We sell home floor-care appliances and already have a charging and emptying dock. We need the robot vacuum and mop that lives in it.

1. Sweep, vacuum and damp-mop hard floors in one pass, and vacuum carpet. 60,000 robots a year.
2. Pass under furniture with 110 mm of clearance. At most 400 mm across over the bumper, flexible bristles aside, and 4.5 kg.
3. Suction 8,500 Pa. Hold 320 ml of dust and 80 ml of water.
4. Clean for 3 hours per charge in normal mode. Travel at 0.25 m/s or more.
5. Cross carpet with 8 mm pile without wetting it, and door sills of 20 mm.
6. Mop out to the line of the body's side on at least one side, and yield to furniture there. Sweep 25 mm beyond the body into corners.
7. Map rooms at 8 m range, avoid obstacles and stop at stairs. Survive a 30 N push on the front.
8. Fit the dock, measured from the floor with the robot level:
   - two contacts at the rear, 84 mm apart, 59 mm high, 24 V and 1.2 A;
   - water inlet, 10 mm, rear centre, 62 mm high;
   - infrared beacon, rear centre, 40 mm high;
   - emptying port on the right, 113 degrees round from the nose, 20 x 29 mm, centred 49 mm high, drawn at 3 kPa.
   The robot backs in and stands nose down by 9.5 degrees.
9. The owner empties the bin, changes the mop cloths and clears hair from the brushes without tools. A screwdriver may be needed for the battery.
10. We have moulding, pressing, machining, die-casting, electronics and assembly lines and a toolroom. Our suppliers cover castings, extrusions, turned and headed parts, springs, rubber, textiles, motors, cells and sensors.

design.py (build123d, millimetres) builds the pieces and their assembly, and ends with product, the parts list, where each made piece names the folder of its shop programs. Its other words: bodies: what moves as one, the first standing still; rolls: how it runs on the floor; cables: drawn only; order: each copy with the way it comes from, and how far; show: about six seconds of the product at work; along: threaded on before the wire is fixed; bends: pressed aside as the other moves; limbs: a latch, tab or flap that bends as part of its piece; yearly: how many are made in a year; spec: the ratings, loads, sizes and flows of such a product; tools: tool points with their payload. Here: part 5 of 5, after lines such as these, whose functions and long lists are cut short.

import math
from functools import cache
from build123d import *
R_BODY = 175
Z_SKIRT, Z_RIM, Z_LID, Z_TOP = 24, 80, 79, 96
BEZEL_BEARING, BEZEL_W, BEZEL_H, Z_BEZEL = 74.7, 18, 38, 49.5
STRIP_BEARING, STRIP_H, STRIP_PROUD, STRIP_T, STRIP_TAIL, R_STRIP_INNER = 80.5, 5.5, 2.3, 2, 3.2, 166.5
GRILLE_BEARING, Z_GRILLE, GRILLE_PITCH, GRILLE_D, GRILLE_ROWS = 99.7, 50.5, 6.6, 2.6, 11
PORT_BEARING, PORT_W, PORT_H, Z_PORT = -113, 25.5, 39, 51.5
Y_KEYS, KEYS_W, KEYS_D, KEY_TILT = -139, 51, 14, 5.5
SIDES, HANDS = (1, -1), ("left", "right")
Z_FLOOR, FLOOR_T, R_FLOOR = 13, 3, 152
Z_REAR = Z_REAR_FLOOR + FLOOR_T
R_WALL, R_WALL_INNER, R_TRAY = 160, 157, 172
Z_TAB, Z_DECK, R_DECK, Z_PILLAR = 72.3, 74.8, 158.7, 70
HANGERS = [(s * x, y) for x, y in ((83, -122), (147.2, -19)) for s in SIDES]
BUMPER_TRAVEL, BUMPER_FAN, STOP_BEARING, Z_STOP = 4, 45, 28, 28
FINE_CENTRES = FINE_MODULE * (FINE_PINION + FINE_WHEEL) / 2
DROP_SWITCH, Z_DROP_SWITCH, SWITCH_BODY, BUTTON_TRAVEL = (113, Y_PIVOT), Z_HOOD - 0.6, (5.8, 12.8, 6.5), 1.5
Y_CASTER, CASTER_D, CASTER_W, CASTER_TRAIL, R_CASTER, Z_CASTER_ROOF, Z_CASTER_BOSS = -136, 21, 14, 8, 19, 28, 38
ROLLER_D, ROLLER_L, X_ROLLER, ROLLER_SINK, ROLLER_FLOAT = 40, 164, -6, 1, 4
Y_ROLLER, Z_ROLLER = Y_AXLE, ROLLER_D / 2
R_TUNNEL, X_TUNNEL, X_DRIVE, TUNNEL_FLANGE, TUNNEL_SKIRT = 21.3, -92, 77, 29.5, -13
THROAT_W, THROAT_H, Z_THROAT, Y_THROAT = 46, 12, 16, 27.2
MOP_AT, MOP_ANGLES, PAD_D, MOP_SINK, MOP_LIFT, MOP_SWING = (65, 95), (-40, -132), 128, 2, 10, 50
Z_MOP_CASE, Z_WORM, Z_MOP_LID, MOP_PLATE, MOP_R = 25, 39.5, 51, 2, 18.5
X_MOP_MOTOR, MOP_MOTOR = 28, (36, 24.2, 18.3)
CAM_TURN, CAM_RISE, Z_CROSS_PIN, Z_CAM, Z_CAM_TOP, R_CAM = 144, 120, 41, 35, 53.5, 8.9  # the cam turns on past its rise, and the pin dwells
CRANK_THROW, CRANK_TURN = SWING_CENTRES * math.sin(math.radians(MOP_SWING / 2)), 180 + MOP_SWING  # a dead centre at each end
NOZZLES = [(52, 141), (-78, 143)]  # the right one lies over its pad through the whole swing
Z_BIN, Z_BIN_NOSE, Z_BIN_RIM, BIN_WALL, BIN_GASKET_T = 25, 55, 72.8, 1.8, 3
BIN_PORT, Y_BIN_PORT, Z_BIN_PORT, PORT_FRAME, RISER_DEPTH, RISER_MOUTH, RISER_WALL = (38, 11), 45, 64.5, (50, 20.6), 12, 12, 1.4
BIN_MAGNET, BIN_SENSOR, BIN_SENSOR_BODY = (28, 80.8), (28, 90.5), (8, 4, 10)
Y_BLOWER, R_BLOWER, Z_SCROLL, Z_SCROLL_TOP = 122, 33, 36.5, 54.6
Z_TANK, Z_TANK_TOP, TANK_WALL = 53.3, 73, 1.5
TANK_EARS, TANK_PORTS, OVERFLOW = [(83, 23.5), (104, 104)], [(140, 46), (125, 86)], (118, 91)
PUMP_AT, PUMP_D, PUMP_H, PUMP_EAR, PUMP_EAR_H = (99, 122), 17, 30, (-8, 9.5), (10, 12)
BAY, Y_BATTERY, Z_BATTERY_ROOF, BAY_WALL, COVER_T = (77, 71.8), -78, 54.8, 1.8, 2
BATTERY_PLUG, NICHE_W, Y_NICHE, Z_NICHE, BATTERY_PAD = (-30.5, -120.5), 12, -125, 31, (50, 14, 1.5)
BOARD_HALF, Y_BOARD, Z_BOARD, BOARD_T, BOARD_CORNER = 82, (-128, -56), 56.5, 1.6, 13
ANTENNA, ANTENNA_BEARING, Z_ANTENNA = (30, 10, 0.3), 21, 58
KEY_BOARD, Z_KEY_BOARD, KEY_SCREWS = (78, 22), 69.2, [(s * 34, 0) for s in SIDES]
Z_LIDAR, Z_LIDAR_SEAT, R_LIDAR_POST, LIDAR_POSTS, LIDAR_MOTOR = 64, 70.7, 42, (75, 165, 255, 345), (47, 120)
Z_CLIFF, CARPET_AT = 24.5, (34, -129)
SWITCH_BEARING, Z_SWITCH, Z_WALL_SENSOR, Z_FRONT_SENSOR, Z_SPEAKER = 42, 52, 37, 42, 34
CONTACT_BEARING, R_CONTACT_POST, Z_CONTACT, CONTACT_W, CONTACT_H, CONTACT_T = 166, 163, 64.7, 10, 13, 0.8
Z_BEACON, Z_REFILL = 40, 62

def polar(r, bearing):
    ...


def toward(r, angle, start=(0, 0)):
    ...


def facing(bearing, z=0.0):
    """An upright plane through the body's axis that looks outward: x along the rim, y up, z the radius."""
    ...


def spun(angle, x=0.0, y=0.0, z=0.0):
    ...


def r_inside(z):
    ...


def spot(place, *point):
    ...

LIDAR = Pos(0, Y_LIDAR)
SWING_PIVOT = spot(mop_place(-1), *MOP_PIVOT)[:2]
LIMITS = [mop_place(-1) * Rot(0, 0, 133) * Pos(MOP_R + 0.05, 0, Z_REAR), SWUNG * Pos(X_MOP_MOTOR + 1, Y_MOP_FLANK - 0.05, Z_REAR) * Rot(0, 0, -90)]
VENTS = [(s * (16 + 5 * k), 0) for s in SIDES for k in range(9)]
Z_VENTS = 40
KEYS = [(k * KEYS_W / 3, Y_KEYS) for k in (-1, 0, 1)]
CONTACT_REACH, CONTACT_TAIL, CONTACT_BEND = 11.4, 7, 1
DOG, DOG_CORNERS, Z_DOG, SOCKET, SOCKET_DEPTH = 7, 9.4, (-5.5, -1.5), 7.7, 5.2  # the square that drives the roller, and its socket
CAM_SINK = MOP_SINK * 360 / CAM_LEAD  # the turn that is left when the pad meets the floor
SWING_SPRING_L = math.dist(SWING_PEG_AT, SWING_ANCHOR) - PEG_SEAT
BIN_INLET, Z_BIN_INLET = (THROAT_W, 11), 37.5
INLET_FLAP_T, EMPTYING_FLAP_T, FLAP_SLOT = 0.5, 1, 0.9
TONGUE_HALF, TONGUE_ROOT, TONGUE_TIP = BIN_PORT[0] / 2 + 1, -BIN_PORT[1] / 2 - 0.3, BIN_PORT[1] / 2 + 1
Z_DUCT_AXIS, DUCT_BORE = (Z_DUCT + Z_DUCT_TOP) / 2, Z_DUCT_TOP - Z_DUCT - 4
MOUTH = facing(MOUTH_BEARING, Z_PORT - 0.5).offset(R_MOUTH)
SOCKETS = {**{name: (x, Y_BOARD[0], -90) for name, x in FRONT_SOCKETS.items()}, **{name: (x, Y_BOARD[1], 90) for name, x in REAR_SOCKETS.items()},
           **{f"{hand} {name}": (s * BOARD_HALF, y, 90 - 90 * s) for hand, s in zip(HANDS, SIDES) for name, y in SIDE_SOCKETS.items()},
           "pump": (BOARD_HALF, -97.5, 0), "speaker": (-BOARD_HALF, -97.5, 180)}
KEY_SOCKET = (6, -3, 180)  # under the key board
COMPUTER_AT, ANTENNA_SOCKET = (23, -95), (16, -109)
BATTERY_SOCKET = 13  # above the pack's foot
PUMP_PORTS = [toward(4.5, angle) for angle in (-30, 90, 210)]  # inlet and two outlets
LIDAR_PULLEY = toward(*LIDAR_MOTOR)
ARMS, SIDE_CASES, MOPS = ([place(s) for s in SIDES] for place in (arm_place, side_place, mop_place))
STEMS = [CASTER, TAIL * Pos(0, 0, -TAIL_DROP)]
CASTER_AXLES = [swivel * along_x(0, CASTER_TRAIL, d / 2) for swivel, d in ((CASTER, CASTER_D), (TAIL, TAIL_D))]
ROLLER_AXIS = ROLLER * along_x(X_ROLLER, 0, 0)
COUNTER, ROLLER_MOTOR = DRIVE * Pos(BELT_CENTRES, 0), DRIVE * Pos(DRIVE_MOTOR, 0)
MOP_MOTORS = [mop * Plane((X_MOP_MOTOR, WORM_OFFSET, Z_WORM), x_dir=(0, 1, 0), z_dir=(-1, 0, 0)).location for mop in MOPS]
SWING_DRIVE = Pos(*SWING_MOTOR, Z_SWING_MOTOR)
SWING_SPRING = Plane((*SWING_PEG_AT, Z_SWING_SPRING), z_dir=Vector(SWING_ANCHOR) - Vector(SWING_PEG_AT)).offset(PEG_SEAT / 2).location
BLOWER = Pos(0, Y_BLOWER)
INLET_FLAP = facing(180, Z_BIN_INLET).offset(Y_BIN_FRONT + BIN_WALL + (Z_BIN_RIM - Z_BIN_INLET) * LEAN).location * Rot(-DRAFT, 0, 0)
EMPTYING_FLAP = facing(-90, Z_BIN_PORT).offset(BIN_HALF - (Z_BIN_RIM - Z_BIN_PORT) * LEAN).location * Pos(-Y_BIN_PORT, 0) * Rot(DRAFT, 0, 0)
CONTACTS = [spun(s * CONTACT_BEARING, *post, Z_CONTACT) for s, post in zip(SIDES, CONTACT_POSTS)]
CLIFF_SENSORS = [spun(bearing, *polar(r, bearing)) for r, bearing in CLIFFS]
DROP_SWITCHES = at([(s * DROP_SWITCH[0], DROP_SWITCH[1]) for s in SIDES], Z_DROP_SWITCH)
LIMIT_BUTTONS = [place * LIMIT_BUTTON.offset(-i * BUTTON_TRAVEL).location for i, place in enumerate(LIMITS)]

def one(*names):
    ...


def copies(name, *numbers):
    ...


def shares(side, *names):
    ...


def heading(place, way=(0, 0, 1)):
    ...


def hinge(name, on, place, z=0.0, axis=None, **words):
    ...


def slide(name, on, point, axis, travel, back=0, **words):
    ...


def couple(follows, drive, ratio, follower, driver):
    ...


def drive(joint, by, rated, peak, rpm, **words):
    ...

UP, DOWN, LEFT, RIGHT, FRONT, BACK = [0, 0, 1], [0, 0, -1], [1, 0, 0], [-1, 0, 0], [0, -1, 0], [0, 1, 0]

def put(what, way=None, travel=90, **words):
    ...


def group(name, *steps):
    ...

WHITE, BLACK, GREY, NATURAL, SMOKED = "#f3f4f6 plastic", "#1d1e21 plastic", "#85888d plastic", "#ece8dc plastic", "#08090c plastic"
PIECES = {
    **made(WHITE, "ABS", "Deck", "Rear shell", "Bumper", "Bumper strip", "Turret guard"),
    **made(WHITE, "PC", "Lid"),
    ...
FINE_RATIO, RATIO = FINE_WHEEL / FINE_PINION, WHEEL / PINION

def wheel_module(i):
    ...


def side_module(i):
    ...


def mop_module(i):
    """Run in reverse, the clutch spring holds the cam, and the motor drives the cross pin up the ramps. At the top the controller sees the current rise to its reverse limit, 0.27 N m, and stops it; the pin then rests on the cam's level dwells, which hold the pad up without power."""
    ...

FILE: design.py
def roller_module():
    housing, guard, lip, seal, core, sleeve, cap, outer, inner, pin = one("Roller housing", "Roller guard", "Guard lip", "Throat seal", "Roller core",
        "Roller sleeve", "Roller cap", "Bearing outer ring", "Bearing inner ring", "Roller pin")
    case, lid, motor, rotor, counter_pin, counter, belt, pulley, shaft = one("Roller drive case", "Roller drive lid", "Roller motor",
        "Roller motor shaft", "Counter pin", "Counter gear", "Roller belt", "Roller pulley", "Roller shaft")
    plugs, screws, motor_screws, bush, motor_pinion = copies("Roller plug", 1, 2), copies("Drive screw", 1, 2, 3), copies("Motor screw", 5, 6), "Bush-5", "Motor pinion-3"
    lid_outer, lid_inner = shares(1, "Bearing outer ring", "Bearing inner ring")
    return {
        "bodies": {"roller float": [housing, guard, lip, seal, cap, outer, case, lid, lid_outer, motor, counter_pin, belt, bush, *screws, *motor_screws],
                   "roller": [core, sleeve, *plugs, pin, inner, pulley, shaft, lid_inner],  # the shaft's square drives the first plug
                   "counter gear": [counter], "roller rotor": [rotor, motor_pinion]},
        "joins": [[case, housing, "weld"], [guard, housing, "snap"], [lip, guard, "glue"], [seal, housing, "glue"], [outer, cap, "press"],
                  [bush, case, "press"], [sleeve, core, "overmould"], [counter_pin, case, "press"], [lid_outer, lid, "press"], [lid_inner, shaft, "press"],
                  *([plug, core, "glue"] for plug in plugs), [pin, plugs[1], "press"], [inner, pin, "press"], [pulley, shaft, "press"], [motor_pinion, rotor, "press"]],
        "joints": [slide("roller float", "frame", (0, Y_ROLLER, Z_ROLLER), UP, ROLLER_FLOAT, ROLLER_SINK, lifted=True, holds_by="load"),  # it rides on the floor
                   hinge("roller", "roller float", ROLLER_AXIS),
                   hinge("counter gear", "roller float", COUNTER, 6), hinge("roller rotor", "roller float", ROLLER_MOTOR)],
        "stops": [{"joint": "roller float", "at": -ROLLER_SINK, "between": [housing, "Chassis-1"]}, {"joint": "roller float", "at": ROLLER_FLOAT, "between": [housing, "Post washer-1"]}],
        "couples": [{"follows": "counter gear", "drive": "roller", "between": [counter, pulley], "belt": belt}, couple("roller rotor", "counter gear", -RATIO, motor_pinion, counter)],
        "drives": [drive("roller", [motor, rotor], 0.08, 0.3, 1200)],
        "aside": [group("idle cap", put(cap), put([outer, inner], LEFT, 8)), group("drive lid", put(lid), put([lid_outer, lid_inner], RIGHT, 8)),
                  group("drive case", put(case), put(bush, LEFT, 15), put(shaft, RIGHT, 25)),
                  group("guard", put(guard), put(lip, DOWN, 10)),
                  group("brush roller", put(core), put(sleeve, in_place="poured"),  # injected round the core
                        put(plugs[0], LEFT, 15), put(plugs[1], RIGHT, 15), put(pin, RIGHT, 20), put("@idle cap", RIGHT, 10)),
                  group("roller module", put(housing), put("@drive case", LEFT, 15), put(seal, BACK, 10), put(counter_pin, LEFT, 20), put([motor, rotor], RIGHT, 12),
                        put(motor_screws, LEFT, 20), put(motor_pinion, LEFT, 15), put(counter, LEFT, 15), put(pulley, LEFT, 15),
                        put(belt, LEFT, 10), put("@drive lid", LEFT, 10), put(screws, LEFT, 15))],
        "order": [put("@roller module", UP), put(copies("Post washer", 1, 2, 3), UP), put(copies("Post screw", 1, 2, 3), UP)],
        "last": [put("@brush roller", turn={"at": [X_DRIVE + sum(Z_DOG) / 2, Y_ROLLER, Z_ROLLER], "axis": FRONT, "angle": 9}, path=[[-5.2, 0, -0.82], [0, 0, -45]]), put("@guard", DOWN, 25)],
    }


CLIFF_COPIES, LID_MAGNETS = copies("Cliff sensor", 1, 2, 3, 4), copies("Lid magnet", 1, 2, 3, 4)
BEZELS, LENSES, SWITCHES, LEVERS = (copies(name, 1, 2) for name in ("Side bezel", "Side lens", "Bumper switch", "Switch lever"))
CASTERS = [(name.lower(), *one(f"{name} fork", f"{name} wheel"), *shares(i, "Caster stem", "Caster clip", "Caster pin")) for i, name in enumerate(("Caster", "Tail"))]


def body_module():
    lidar = one("Lidar base", "Lidar head", "Lidar pulley")
    outward = [[*polar(1, s * BEZEL_BEARING), 0] for s in SIDES]
    return {
        "bodies": {"bumper": [*one("Bumper", "Bumper strip", "Front window"), *BEZELS, *LENSES],
                   **{name: [fork, stem, clip, pin] for name, fork, _, stem, clip, pin in CASTERS}, "caster wheel": ["Caster wheel-1"], "tail wheel": ["Tail wheel-1"],
                   "swing crank": one("Swing motor shaft", "Swing crank"), "lidar": lidar[1:2], "lidar rotor": lidar[2:], "blower": one("Impeller"),
                   "inner limit": ["Limit button-1"], "outer limit": ["Limit button-2"], "lid": ["Lid-1", *LID_MAGNETS],
                   "bin": one("Bin", "Bin lid", "Bin gasket", "Filter", "Inlet flap", "Emptying flap", "Emptying seal", "Riser", "Bin magnet")},
        "joins": [*([*one(a, b), how] for a, b, how in (
            ("Bumper strip", "Bumper", "weld"), ("Front window", "Bumper", "glue"), ("Port flap", "Rear shell", "glue"),
            ("Turret trim", "Turret guard", "glue"), ("Beacon receiver", "Rear shell", "snap"),
            ("Refill valve", "Rear shell", "snap"), ("Antenna", "Chassis", "glue"), ("Bin sensor", "Chassis", "glue"),
            ("Bin magnet", "Bin", "glue"), ("Swing crank", "Swing motor shaft", "press"), ("Carpet sensor", "Chassis", "press"),
            ("Tank lid", "Tank", "weld"), ("Riser", "Bin", "weld"), ("Bin lid", "Bin", "snap"), ("Bin gasket", "Bin lid", "glue"),
            ("Inlet flap", "Bin", "glue"), ("Emptying flap", "Bin", "glue"),  # each flap, the port's too, only by its strip or frame
            ("Suction seal", "Suction duct", "glue"), ("Blower seal", "Suction duct", "glue"),
            ("Emptying seal", "Emptying flap", "glue"), ("Port seal", "Emptying duct", "glue"), ("Muffler", "Rear shell", "glue"))),
                  *([bezel, "Bumper-1", "glue"] for bezel in BEZELS), *([lens, bezel, "glue"] for lens, bezel in zip(LENSES, BEZELS)), *([magnet, "Lid-1", "glue"] for magnet in LID_MAGNETS),
                  *([sensor, "Chassis-1", "snap"] for sensor in CLIFF_COPIES), *([foam, "Battery-1", "glue"] for foam in copies("Battery pad", 1, 2)),
                  *(join for _, fork, _, stem, clip, pin in CASTERS for join in ([stem, fork, "press"], [pin, fork, "snap"], [clip, stem, "snap"]))],
        "joints": [slide("bumper", "frame", (0, HANGERS[0][1], Z_TAB), BACK, BUMPER_TRAVEL),  # it also gives up to 45 degrees to either side
                   *(hinge(name, "frame", stem, Z_CASTER_ROOF) for name, stem in zip(("caster", "tail"), STEMS)), hinge("caster wheel", "caster", CASTER_AXLES[0]), hinge("tail wheel", "tail", CASTER_AXLES[1]),
                   hinge("swing crank", "frame", SWING_DRIVE, range=[0, CRANK_TURN]), hinge("mop swing", "frame", Pos(*SWING_PIVOT), Z_WORM, range=[0, MOP_SWING]),
                   hinge("lidar", "frame", LIDAR, Z_PILLAR), hinge("lidar rotor", "frame", LIDAR * Pos(*LIDAR_PULLEY), Z_LIDAR), hinge("blower", "frame", BLOWER, Z_SCROLL),
                   *(slide(name, "frame", spot(place, 0, 0, 2), heading(place, way), BUTTON_TRAVEL)
                     for name, place, way in zip(("inner limit", "outer limit"), LIMIT_BUTTONS, (DOWN, UP))),
                   slide("lid", "frame", (0, 0, Z_LID), UP, 60, loose=True),  # its four magnets also hold it to the deck screws' heads
                   slide("bin", "frame", (0, Y_BIN_PORT, Z_BIN_NOSE), UP, 60, loose=True, after={"lid": 60})],
        "followers": [{"joint": "mop swing", "between": one("Swing lever", "Swing crank"), "toward": 1},
                      {"joint": "inner limit", "between": ["Limit button-1", "Mop case-2"], "toward": 1},
                      {"joint": "outer limit", "between": ["Limit button-2", "Mop case-2"], "toward": -1}],
        "stops": [{"joint": "bumper", "at": end, "between": one("Bumper", "Deck")} for end in (0, BUMPER_TRAVEL)],
        "springs": [{"copy": "Swing spring-1", "from": ["mop swing", list(spot(SWING_SPRING, 0, 0, 0))], "to": ["frame", list(spot(SWING_SPRING, 0, 0, SWING_SPRING_L))]}],
        "couples": [{"follows": "lidar rotor", "drive": "lidar", "between": lidar[:0:-1], "belt": "Lidar belt-1"}],
        "drives": [drive("swing crank", one("Swing motor", "Swing motor shaft"), 0.09, 0.17, 50), drive("lidar", lidar[::2], 0.004, 0.012, 360),
                   drive("blower", one("Blower", "Impeller"), 0.009, 0.017, 42000)],
        "aside": [*(group(name, put(fork), put(stem, DOWN, 30), put(wheel, DOWN, 20), put(pin, LEFT, 30)) for name, fork, wheel, stem, _, pin in CASTERS),
                  group("swing motor", put(one("Swing motor", "Swing motor shaft")), put("Swing crank-1", UP, 10)),
                  group("battery", put("Battery-1"), put("Battery pad-1", LEFT, 10), put("Battery pad-2", RIGHT, 10)),
                  group("blower", put(one("Blower", "Impeller")), put("Blower cradle-1", DOWN, 15)),
                  group("suction duct", put("Suction duct-1"), put("Suction seal-1", FRONT, 10), put("Blower seal-1", DOWN, 10)),
                  group("emptying duct", put("Emptying duct-1"), put("Port seal-1", heading(MOUTH.location), 10)),
                  group("tank", put("Tank-1"), put("Tank lid-1", UP, 10)),
                  group("rear shell", put("Rear shell-1"), put(one("Beacon receiver", "Refill valve", "Muffler"), FRONT, 15), put("Port flap-1", [*polar(1, PORT_BEARING), 0], 10)),
                  *(group(f"{hand} window", put(bezel), put(lens, [-v for v in way], 10)) for hand, bezel, lens, way in zip(HANDS, BEZELS, LENSES, outward)),
                  group("bumper", put("Bumper-1"), put("Bumper strip-1", DOWN, 10), put("Front window-1", FRONT, 40),
                        *(put(f"@{hand} window", way, 15) for hand, way in zip(HANDS, outward))),
                  group("lidar", put(lidar), put("Lidar belt-1", in_place="wound")),  # stretched over its pulleys
                  group("deck", put("Deck-1"), put("@lidar", DOWN, 30), put("Turret guard-1", UP, 25), put(copies("Lidar screw", 1, 2, 3, 4), UP, 30), put("Turret trim-1", UP, 10),
                        put("Keypad-1", DOWN, 15), put("Key board-1", DOWN, 15), put(copies("Key screw", 1, 2), DOWN, 20)),
                  group("bin lid", put("Bin lid-1"), put("Bin gasket-1", DOWN, 15)),
                  group("bin", put("Bin-1"), put("Inlet flap-1", path=[[0, 5, 0], [0, 0, 50]]), put("Emptying flap-1", RIGHT, 10),
                        put("Emptying seal-1", RIGHT, 10), put("Riser-1", path=[[0.1, 0, 0], [0, 0, 50]]), put("Bin magnet-1", UP, 50), put("Filter-1", UP, 55), put("@bin lid", UP, 15)),
                  group("lid", put("Lid-1"), put(LID_MAGNETS, DOWN, 10))],
    }


MODULES = [body_module(), *(module(i) for module in (side_module, wheel_module) for i in (0, 1)), roller_module(), mop_module(0), mop_module(1)]


def gathered(key):
    return [item for module in MODULES for item in module.get(key, [])]


ORDER = [
    *gathered("aside"), put("Chassis-1"), put([*CLIFF_COPIES, *one("Carpet sensor", "Bin sensor")], UP), put("Antenna-1", path=[[*polar(-3, ANTENNA_BEARING), 0], [0, 0, 30]]),
    put(["@caster", "@tail"], DOWN, 35), put(copies("Caster clip", 1, 2), path=[[-8, 0, 0], [0, 0, 50]]), *(put(shares(i, "Limit switch", "Limit button"), UP) for i in (0, 1)),
    put(["@swing motor", "Pump-1"], UP), put(copies("Keeper washer", 3, 4), UP), put("Keeper washer-5", path=[[-3, 0, 0], [0, 0, 60]]), put([*copies("Keeper screw", 3, 4, 5), "Pump screw-1"], UP),
    *gathered("order"), put(["@blower", "Swing spring-1"], UP), put(["@suction duct", "@emptying duct", "@tank"], UP),
    put([*copies("Duct screw", 1, 2, 3, 4), *copies("Tank screw", 1, 2)], UP),
    put(["Bumper spring-1", "Main board-1", *copies("Charging contact", 1, 2)], UP), put(["Spring screw-1", *copies("Board screw", 1, 2, 3, 4), *copies("Contact screw", 1, 2)], UP),
    put([*one("Front sensor", "Speaker"), *copies("Wall sensor", 1, 2)], UP), *(put(list(pair), UP) for pair in zip(SWITCHES, LEVERS)),
    put("@rear shell", path=[[0, 5, 0], [0, 0, 3], [0, 3, 0], [0, 0, 70]]), put("@bumper", path=[[0, -6.5, 0], [0, 0, 70]]), put("@deck", UP, 40), put(copies("Deck screw", *range(1, 9)), UP, 30),
    put("@battery", DOWN, 50), put("Battery cover-1", DOWN, 15), put(copies("Cover screw", 1, 2, 3, 4), DOWN, 20), *gathered("last"), put("@bin", UP, 60), put("@lid", UP, 30),
]


# ======== Harness and water tubes

RED, DARK, YELLOW = "#b3261e plastic", "#26282c plastic", "#d9a521 plastic"
PAIR, TRIPLE, SHEATHED, TUBE = [RED, DARK], [RED, DARK, YELLOW], [GREY], ["clear silicone hose"]
BEND = 3.6  # a cable's bend radius, in diameters


def end(place, point, way, body="frame"):
    return body, Vector(spot(place, *point)), Vector(heading(place, way)).normalized()


def plug(name, shift=0.0, depth=2):
    x, y, angle = SOCKETS[name]
    return end(spun(angle, x, y, Z_BOARD + BOARD_T), (-depth, shift, 2), LEFT)

def lead(d, cores, first, *way):
    """A bundle of that diameter: from one end straight out by a length, round the corners, and by another length straight into the other end."""
    out, *corners, back, last = way
    points = [first[1], first[1] + first[2] * out, *map(Vector, corners), last[1] + last[2] * back, last[1]]
    aside = first[2].cross(Vector(UP) if abs(first[2].Z) < 0.5 else Vector(BACK)).normalized()
    path = [(first[1], first[2], aside)]
    for before, corner, after in zip(points, points[1:], points[2:]):
        a, b = (corner - before).normalized(), (after - corner).normalized()
        reach, turned = BEND * d * math.tan(math.radians(a.get_angle(b)) / 2), aside - (a + b) * aside.dot(b) / (1 + a.dot(b))
        path += [step for step in ((corner - a * reach, a, aside), (corner + b * reach, b, turned)) if min((step[0] - path[-1][0]).length, (step[0] - last[1]).length) > 2]
        aside = turned
    path.append((last[1], -last[2], aside))
    core = d if len(cores) == 1 else round(0.6 * d, 1)
    spread = 0 if len(cores) == 1 else core / 2 / math.sin(math.pi / len(cores))
    offsets = [toward(spread, 360 * k / len(cores)) for k in range(len(cores))]
    return [{"d": core, "finish": finish, "through": [[last[0] if (point - last[1]).length < 15 else "frame",
        [round(c, 2) for c in point + aside * u + run.cross(aside) * v], [round(c, 3) for c in run]] for point, run, aside in path]}
            for finish, (u, v) in zip(cores, offsets)]


def side_leads(i):
    s, hand = SIDES[i], HANDS[i]
    return [
        *lead(2, TRIPLE, plug(f"{hand} wheel"), 8, (s * 87, -53, 53), (s * 51, -58, 43), 7, end(ARMS[i], (0, 0, -38.6), DOWN, f"{hand} suspension")),
        *lead(1.6, PAIR, plug(f"{hand} brush"), 7, 16, end(SIDE_CASES[i] * Pos(3 * FINE_CENTRES, 0), (0, s * 12.2, 50), [0, s, 0])),
        *lead(1.4, PAIR, plug(f"{hand} drop"), 5, (s * 108, -70, 71), 4, end(DROP_SWITCHES[i], (0, 0, 9.6), UP)),
        *lead(1.6, SHEATHED, plug(f"{hand} wall"), 5, 7, end(Pos(*polar(153.8, s * BEZEL_BEARING)), (0, 0, Z_WALL_SENSOR + 25), UP)),
        *lead(1.4, PAIR, plug(f"{hand} bumper"), 5, (s * 70, -132, 55), (s * 79, -116, 52), 4, end(facing(s * SWITCH_BEARING, Z_SWITCH + 4).location, (0, 0, 153), DOWN)),
        *lead(1.6, SHEATHED, plug(f"{hand} inner cliff"), 5, 4, end(CLIFF_SENSORS[i], (0, 0, Z_CLIFF + 6), UP)),
        *lead(1.6, SHEATHED, plug(f"{hand} outer cliff"), 5, (s * 72, -134, 56), (s * 85, -129, 53), (s * 126, -88, 43), 4, end(CLIFF_SENSORS[2 + i], (0, 0, Z_CLIFF + 6), UP)),
    ]


CABLES = [
    *lead(3, TRIPLE, plug("battery", depth=9), 14, (0, -145, 56), 7, end(Pos(*BATTERY_PLUG), (0, 0, Z_FLOOR + COVER_T + BATTERY_SOCKET), UP)),
    # The deck's two leads lie in loops, so that they are plugged while it stands on edge over the chassis
    *lead(1.6, TRIPLE, plug("keys"), 8, (-23, -145, 60), (-47, -149, 63), (-59, -120, 37), (-49, -111, 40), (-35, -146, 59), 23, end(Pos(0, Y_KEYS, Z_KEY_BOARD) * spun(KEY_SOCKET[2], *KEY_SOCKET[:2]), (-2, 0, -2), LEFT)),
    *lead(2, TRIPLE, plug("lidar"), 31, (-28, -22, 49), (-63, -26, 73), (-72, -42, 64), (-68, -28, 47), 7, end(LIDAR * Pos(*LIDAR_PULLEY), (-12.2, 0, Z_LIDAR - 4), RIGHT)),
    *lead(1.13, [DARK], end(Pos(*ANTENNA_SOCKET), (0, 0, Z_BOARD + BOARD_T + 2.4), [1, -1, 0]), 6, (40, -131, 67), 5, end(facing(ANTENNA_BEARING, Z_ANTENNA + ANTENNA[1] / 2).location, (0, 0, R_WALL_INNER), DOWN)),
    *lead(1.6, SHEATHED, plug("front sensor"), 5, 4, end(facing(0, 59).location, (SOCKETS["front sensor"][0], 0, 152), DOWN)),
    *lead(1.6, SHEATHED, plug("carpet"), 7, 4, end(Pos(*CARPET_AT), (0, 0, Z_CLIFF + 2.5), UP)),
    *lead(2.2, PAIR, plug("roller"), 15, 4, end(ROLLER_MOTOR, (0, 0, -36), DOWN, "roller float")),
    *lead(2, PAIR, plug("right mop"), 6, (-104, -71, 67), (-111, -4, 60), (-111, 9, 60), 6, end(MOP_MOTORS[1], (0, 0, -MOP_MOTOR[0]), DOWN, "mop swing")),
    *lead(2, PAIR, plug("left mop"), 6, (103, -72, 66), (111, -20, 61), (111, 9, 61), 4, end(MOP_MOTORS[0], (0, 0, -MOP_MOTOR[0]), DOWN)),
    *lead(2.6, TRIPLE, plug("blower"), 5, (-40, -35, 47), (-28, -36, 53), (44, -11, 52), (97, 25, 50), (139, 65, 42), (86, 108, 54), (57, 117, 54), 7, end(BLOWER * spun(-35), (R_BLOWER, 0, Z_SCROLL + 13), LEFT)),
    *lead(1.6, PAIR, plug("swing"), 4, (-59, -35, 64), (-68, 9, 44), (-69, 28, 35), 6, end(SWING_DRIVE, (0, -6, -20), FRONT)),
    *lead(1.4, [RED], plug("dock", 3), 9, (-48, -33, 54), (55, 12, 47), (65, 34, 33), (65, 49, 33), (61, 71, 59), (57, 81, 58), (50, 92, 56), (43, 111, 62), (48, 131, 73), (3, 152, 71), 5, end(CONTACTS[1], (0, CONTACT_TAIL - 2, CONTACT_T + 0.7), BACK)),
    *lead(1.4, [DARK], plug("dock", 0), 8, (-48, -30, 55), (20, -7, 52), (54, 9, 52), (65, 36, 39), (65, 49, 39), (61, 55, 27), (57, 81, 70), (35, 124, 61), 5, end(CONTACTS[0], (0, CONTACT_TAIL - 2, CONTACT_T + 0.7), BACK)),
    *lead(1.4, SHEATHED, plug("dock", -3), 4, (-43, -36, 54), (4, -20, 49), (68, 16, 50), (65, 31, 36), (65, 49, 36), (74, 44, 50), (53, 88, 53), (48, 112, 55), (48, 126, 48), (27, 151, 43), 4, end(facing(180, Z_BEACON).location, (0, 0, r_inside(Z_BEACON + 7) - 8.2), DOWN)),
    *lead(1.4, SHEATHED, plug("limits", -2.5), 11, (29, -22, 49), (61, 17, 47), (65, 34, 42), (65, 49, 42), (59, 59, 59), (60, 74, 54), (45, 86, 54), 4, end(Pos(*BIN_SENSOR), (0, 0, Z_REAR + BIN_SENSOR_BODY[2]), UP)),
    *lead(1.4, PAIR, plug("limits"), 17, (33, -21, 51), (59, 2, 47), (65, 36, 30), (65, 49, 30), (70, 53, 43), (63, 56, 46), (58, 75, 73), (43, 89, 57), (18, 88, 46), (-4, 87, 41), (-14, 88, 39), 6, end(LIMITS[0], (5.6, 0, 12.8), UP)),
    *lead(1.4, PAIR, plug("limits", 2.5), 13, (-16, -31, 48), (-21, -30, 47), (-128, 34, 61), (-139, 52, 45), 4, end(LIMITS[1], (5.6, 0, 12.8), UP)),
    *lead(1.6, PAIR, plug("pump"), 5, (105, -72, 67), (111, -9, 65), (111, 9, 65), (119, 32, 51), (129, 66, 45), (84, 115, 46), 4, end(Pos(*PUMP_AT, Z_REAR) * spun(190), (PUMP_D / 2, 0, 15), LEFT)),
    *lead(1.6, PAIR, plug("speaker"), 5, (-106, -72, 68), (-111, -10, 65), (-111, 17, 65), 4, end(facing(-GRILLE_BEARING, Z_SPEAKER + 26).location, (0, 0, 155.5), DOWN)),
    *side_leads(0), *side_leads(1),
    *lead(4, TUBE, end(facing(180, Z_REFILL).location, (0, 0, r_inside(Z_REFILL + 7) - 12.2), DOWN), 13, (27, 144, 61), (64, 124, 56), (109, 85, 32), 10, end(Pos(*TANK_PORTS[1]), (0, 0, Z_TANK - 7), DOWN)),
    *lead(4, TUBE, end(Pos(*TANK_PORTS[0]), (0, 0, Z_TANK - 7), DOWN), 11, (141, 64, 30), (135, 94, 53), (120, 111, 69), 13, end(Pos(*PUMP_AT, Z_REAR), (*PUMP_PORTS[0], PUMP_H), UP)),
    *lead(4, TUBE, end(Pos(*PUMP_AT, Z_REAR), (*PUMP_PORTS[1], PUMP_H), UP), 15, (68, 122, 68), (21, 146, 69), (-68, 150, 51), 5, end(Pos(*NOZZLES[1]), (0, 0, Z_REAR + 7), UP)),
    *lead(4, TUBE, end(Pos(*PUMP_AT, Z_REAR), (*PUMP_PORTS[2], PUMP_H), UP), 11, (79, 117, 69), (60, 118, 59), 7, end(Pos(*NOZZLES[0]), (0, 0, Z_REAR + 7), UP)),
]


def flap(name, copy, place, half, root, tip, thickness, angle):
    """The air bends what lies between root and tip."""
    return {"name": name, "of": copy, "box": [[-half, min(root, tip), -0.1], [half, max(root, tip), thickness + 0.1]], "at": list(spot(place, 0, root, thickness)),
            "axis": heading(place, RIGHT if root > tip else LEFT), "range": [0, angle]}


def cleaning(seconds, roll, **more):
    turns = {"left brush": -1, "right brush": 1, "roller": 2, "left mop": 1, "right mop": -1, "lidar": 2, "blower": -4}
    return {"roll": roll, **{joint: 180 * seconds * rate for joint, rate in turns.items()}, **more}


product = {
    "name": "Robot vacuum and mop",
    "yearly": 60000,
    "pieces": PIECES,
    "bodies": {"frame": ["Chassis-1"], **{name: members for module in MODULES for name, members in module["bodies"].items()}},
    **{key: gathered(key) for key in ("joins", "joints", "stops", "couples", "followers", "springs", "drives")},
    "limbs": [{"name": name, "of": "Keypad-1", "box": [[x - KEYS_W / 6, y - KEYS_D / 2, Z_KEY_BOARD + 3], [x + KEYS_W / 6, y + KEYS_D / 2, Z_RIM]],
               "at": [x, y + KEYS_D / 2, Z_DECK], "axis": LEFT, "range": [0, KEY_TILT]}
              for name, (x, y) in zip(("spot key", "power key", "home key"), KEYS)] +
             [flap("inlet flap", "Inlet flap-1", INLET_FLAP, BIN_INLET[0] / 2 + 2, BIN_INLET[1] / 2 + 0.5, -BIN_INLET[1] / 2 - 2.5, INLET_FLAP_T, 75),
              flap("emptying flap", "Emptying flap-1", EMPTYING_FLAP, TONGUE_HALF + FLAP_SLOT / 2, TONGUE_ROOT + 0.5, TONGUE_TIP + FLAP_SLOT / 2, EMPTYING_FLAP_T, 60)],
    "bends": [*([leaf, "Bumper-1"] for leaf in ("Bumper spring-1", *LEVERS)), one("Bumper spring", "Bumper strip")],  # the strip is one with the bumper, whose wall alone bears on the leaf
    "rolls": {"along": FRONT, "wheels": [["left wheel", "Tyre-1"], ["right wheel", "Tyre-2"], ["caster wheel", "Caster wheel-1"], ["tail wheel", "Tail wheel-1"]]},
    "tools": [{"on": "Bin-1", "at": [0, Y_BIN_PORT, Z_BIN_INLET], "payload_kg": 0.1}, {"on": "Tank-1", "at": [*TANK_PORTS[0], Z_DUCT_AXIS], "payload_kg": 0.08}],
    # Rails: the pack gives 14.4 V, 9 A at the peak, through its protection and a 10 A fuse to two MOSFET switches. The power key turns the main one on and the controller
    # holds it; behind it a step-down converter makes 5 V 3 A, a regulator 3.3 V 0.8 A. The other feeds the motors. The station's 24 V 1.2 A come by two contact leads to
    # the charger chip (1.33 A, 16.8 V) and to the converter, so that a flat robot starts. Each lead ends in a keyed JST plug at the main board's socket of the same name.
    # 14.4 V: wheel, mop and swing motors on a DRV8870 bridge each (limits 0.7, 1.5 or in reverse 0.9, and 0.4 A); roller (1 A, 4 A peak) and side brush motors (0.15 A) on
    #         a MOSFET each; the controller reads the shunts of wheels, mops, roller and brushes; blower with its own driver (3.4 A on doubled pins, speed in and out).
    # 5 V:    lidar with its motor (0.3 A, serial line), pump on a MOSFET (0.2 A), the speaker's amplifier.
    # 3.3 V:  mapping computer with its antenna; Hall encoders in the wheel leads; obstacle, wall, cliff and carpet sensors; beacon receiver in the dock plug;
    #         bin sensor in the limits plug; key board.
    # Inputs: bumper, wheel-drop and swing limit switches close to ground; a dropped wheel stops all drives, and the power key cuts the motor rail itself. No axis has a brake.
    "cables": CABLES,
    "order": ORDER,
    "show": [
        {"move": {"power key": KEY_TILT}, "seconds": 0.3},
        {"move": cleaning(2, 200, **{"power key": 0}), "seconds": 2, "steady": True},
        {"move": cleaning(3.5, 350, **{"swing crank": CRANK_TURN}), "seconds": 1.5, "steady": True},
        {"move": cleaning(4.5, 400, **{"swing crank": 0, "bumper": BUMPER_TRAVEL}), "seconds": 1, "steady": True},
        {"move": cleaning(6, 200, **{"bumper": 0, "caster": 180, "tail": 180, "roller float": ROLLER_FLOAT, "left mop": 810 - CAM_TURN + CAM_SINK, "right mop": CAM_TURN - CAM_SINK - 810,
            "left lift cam": CAM_TURN - CAM_SINK, "right lift cam": CAM_TURN - CAM_SINK}), "seconds": 1.5, "steady": True},
    ],
    "spec": {
        "size": [2 * R_BODY, 2 * R_BODY, Z_TOP],
        "grams": 3700,
        "volts": 14.4, "watts": 31, "run_hours": 3,  # the mean over a charge; at full suction it takes 90 W
        "flows": [{"of": "air", "bar": 0.085, "in": [0, Y_ROLLER + Y_THROAT - 4, Z_ROLLER + Z_THROAT], "out": [VENTS[1][0], R_BODY - 2, Z_VENTS]}],
        "loads": [{"on": "Bumper-1", "newtons": 30, "way": BACK, "at": [0, -R_BODY, Z_SKIRT + STRIP_H]}],
    },
}
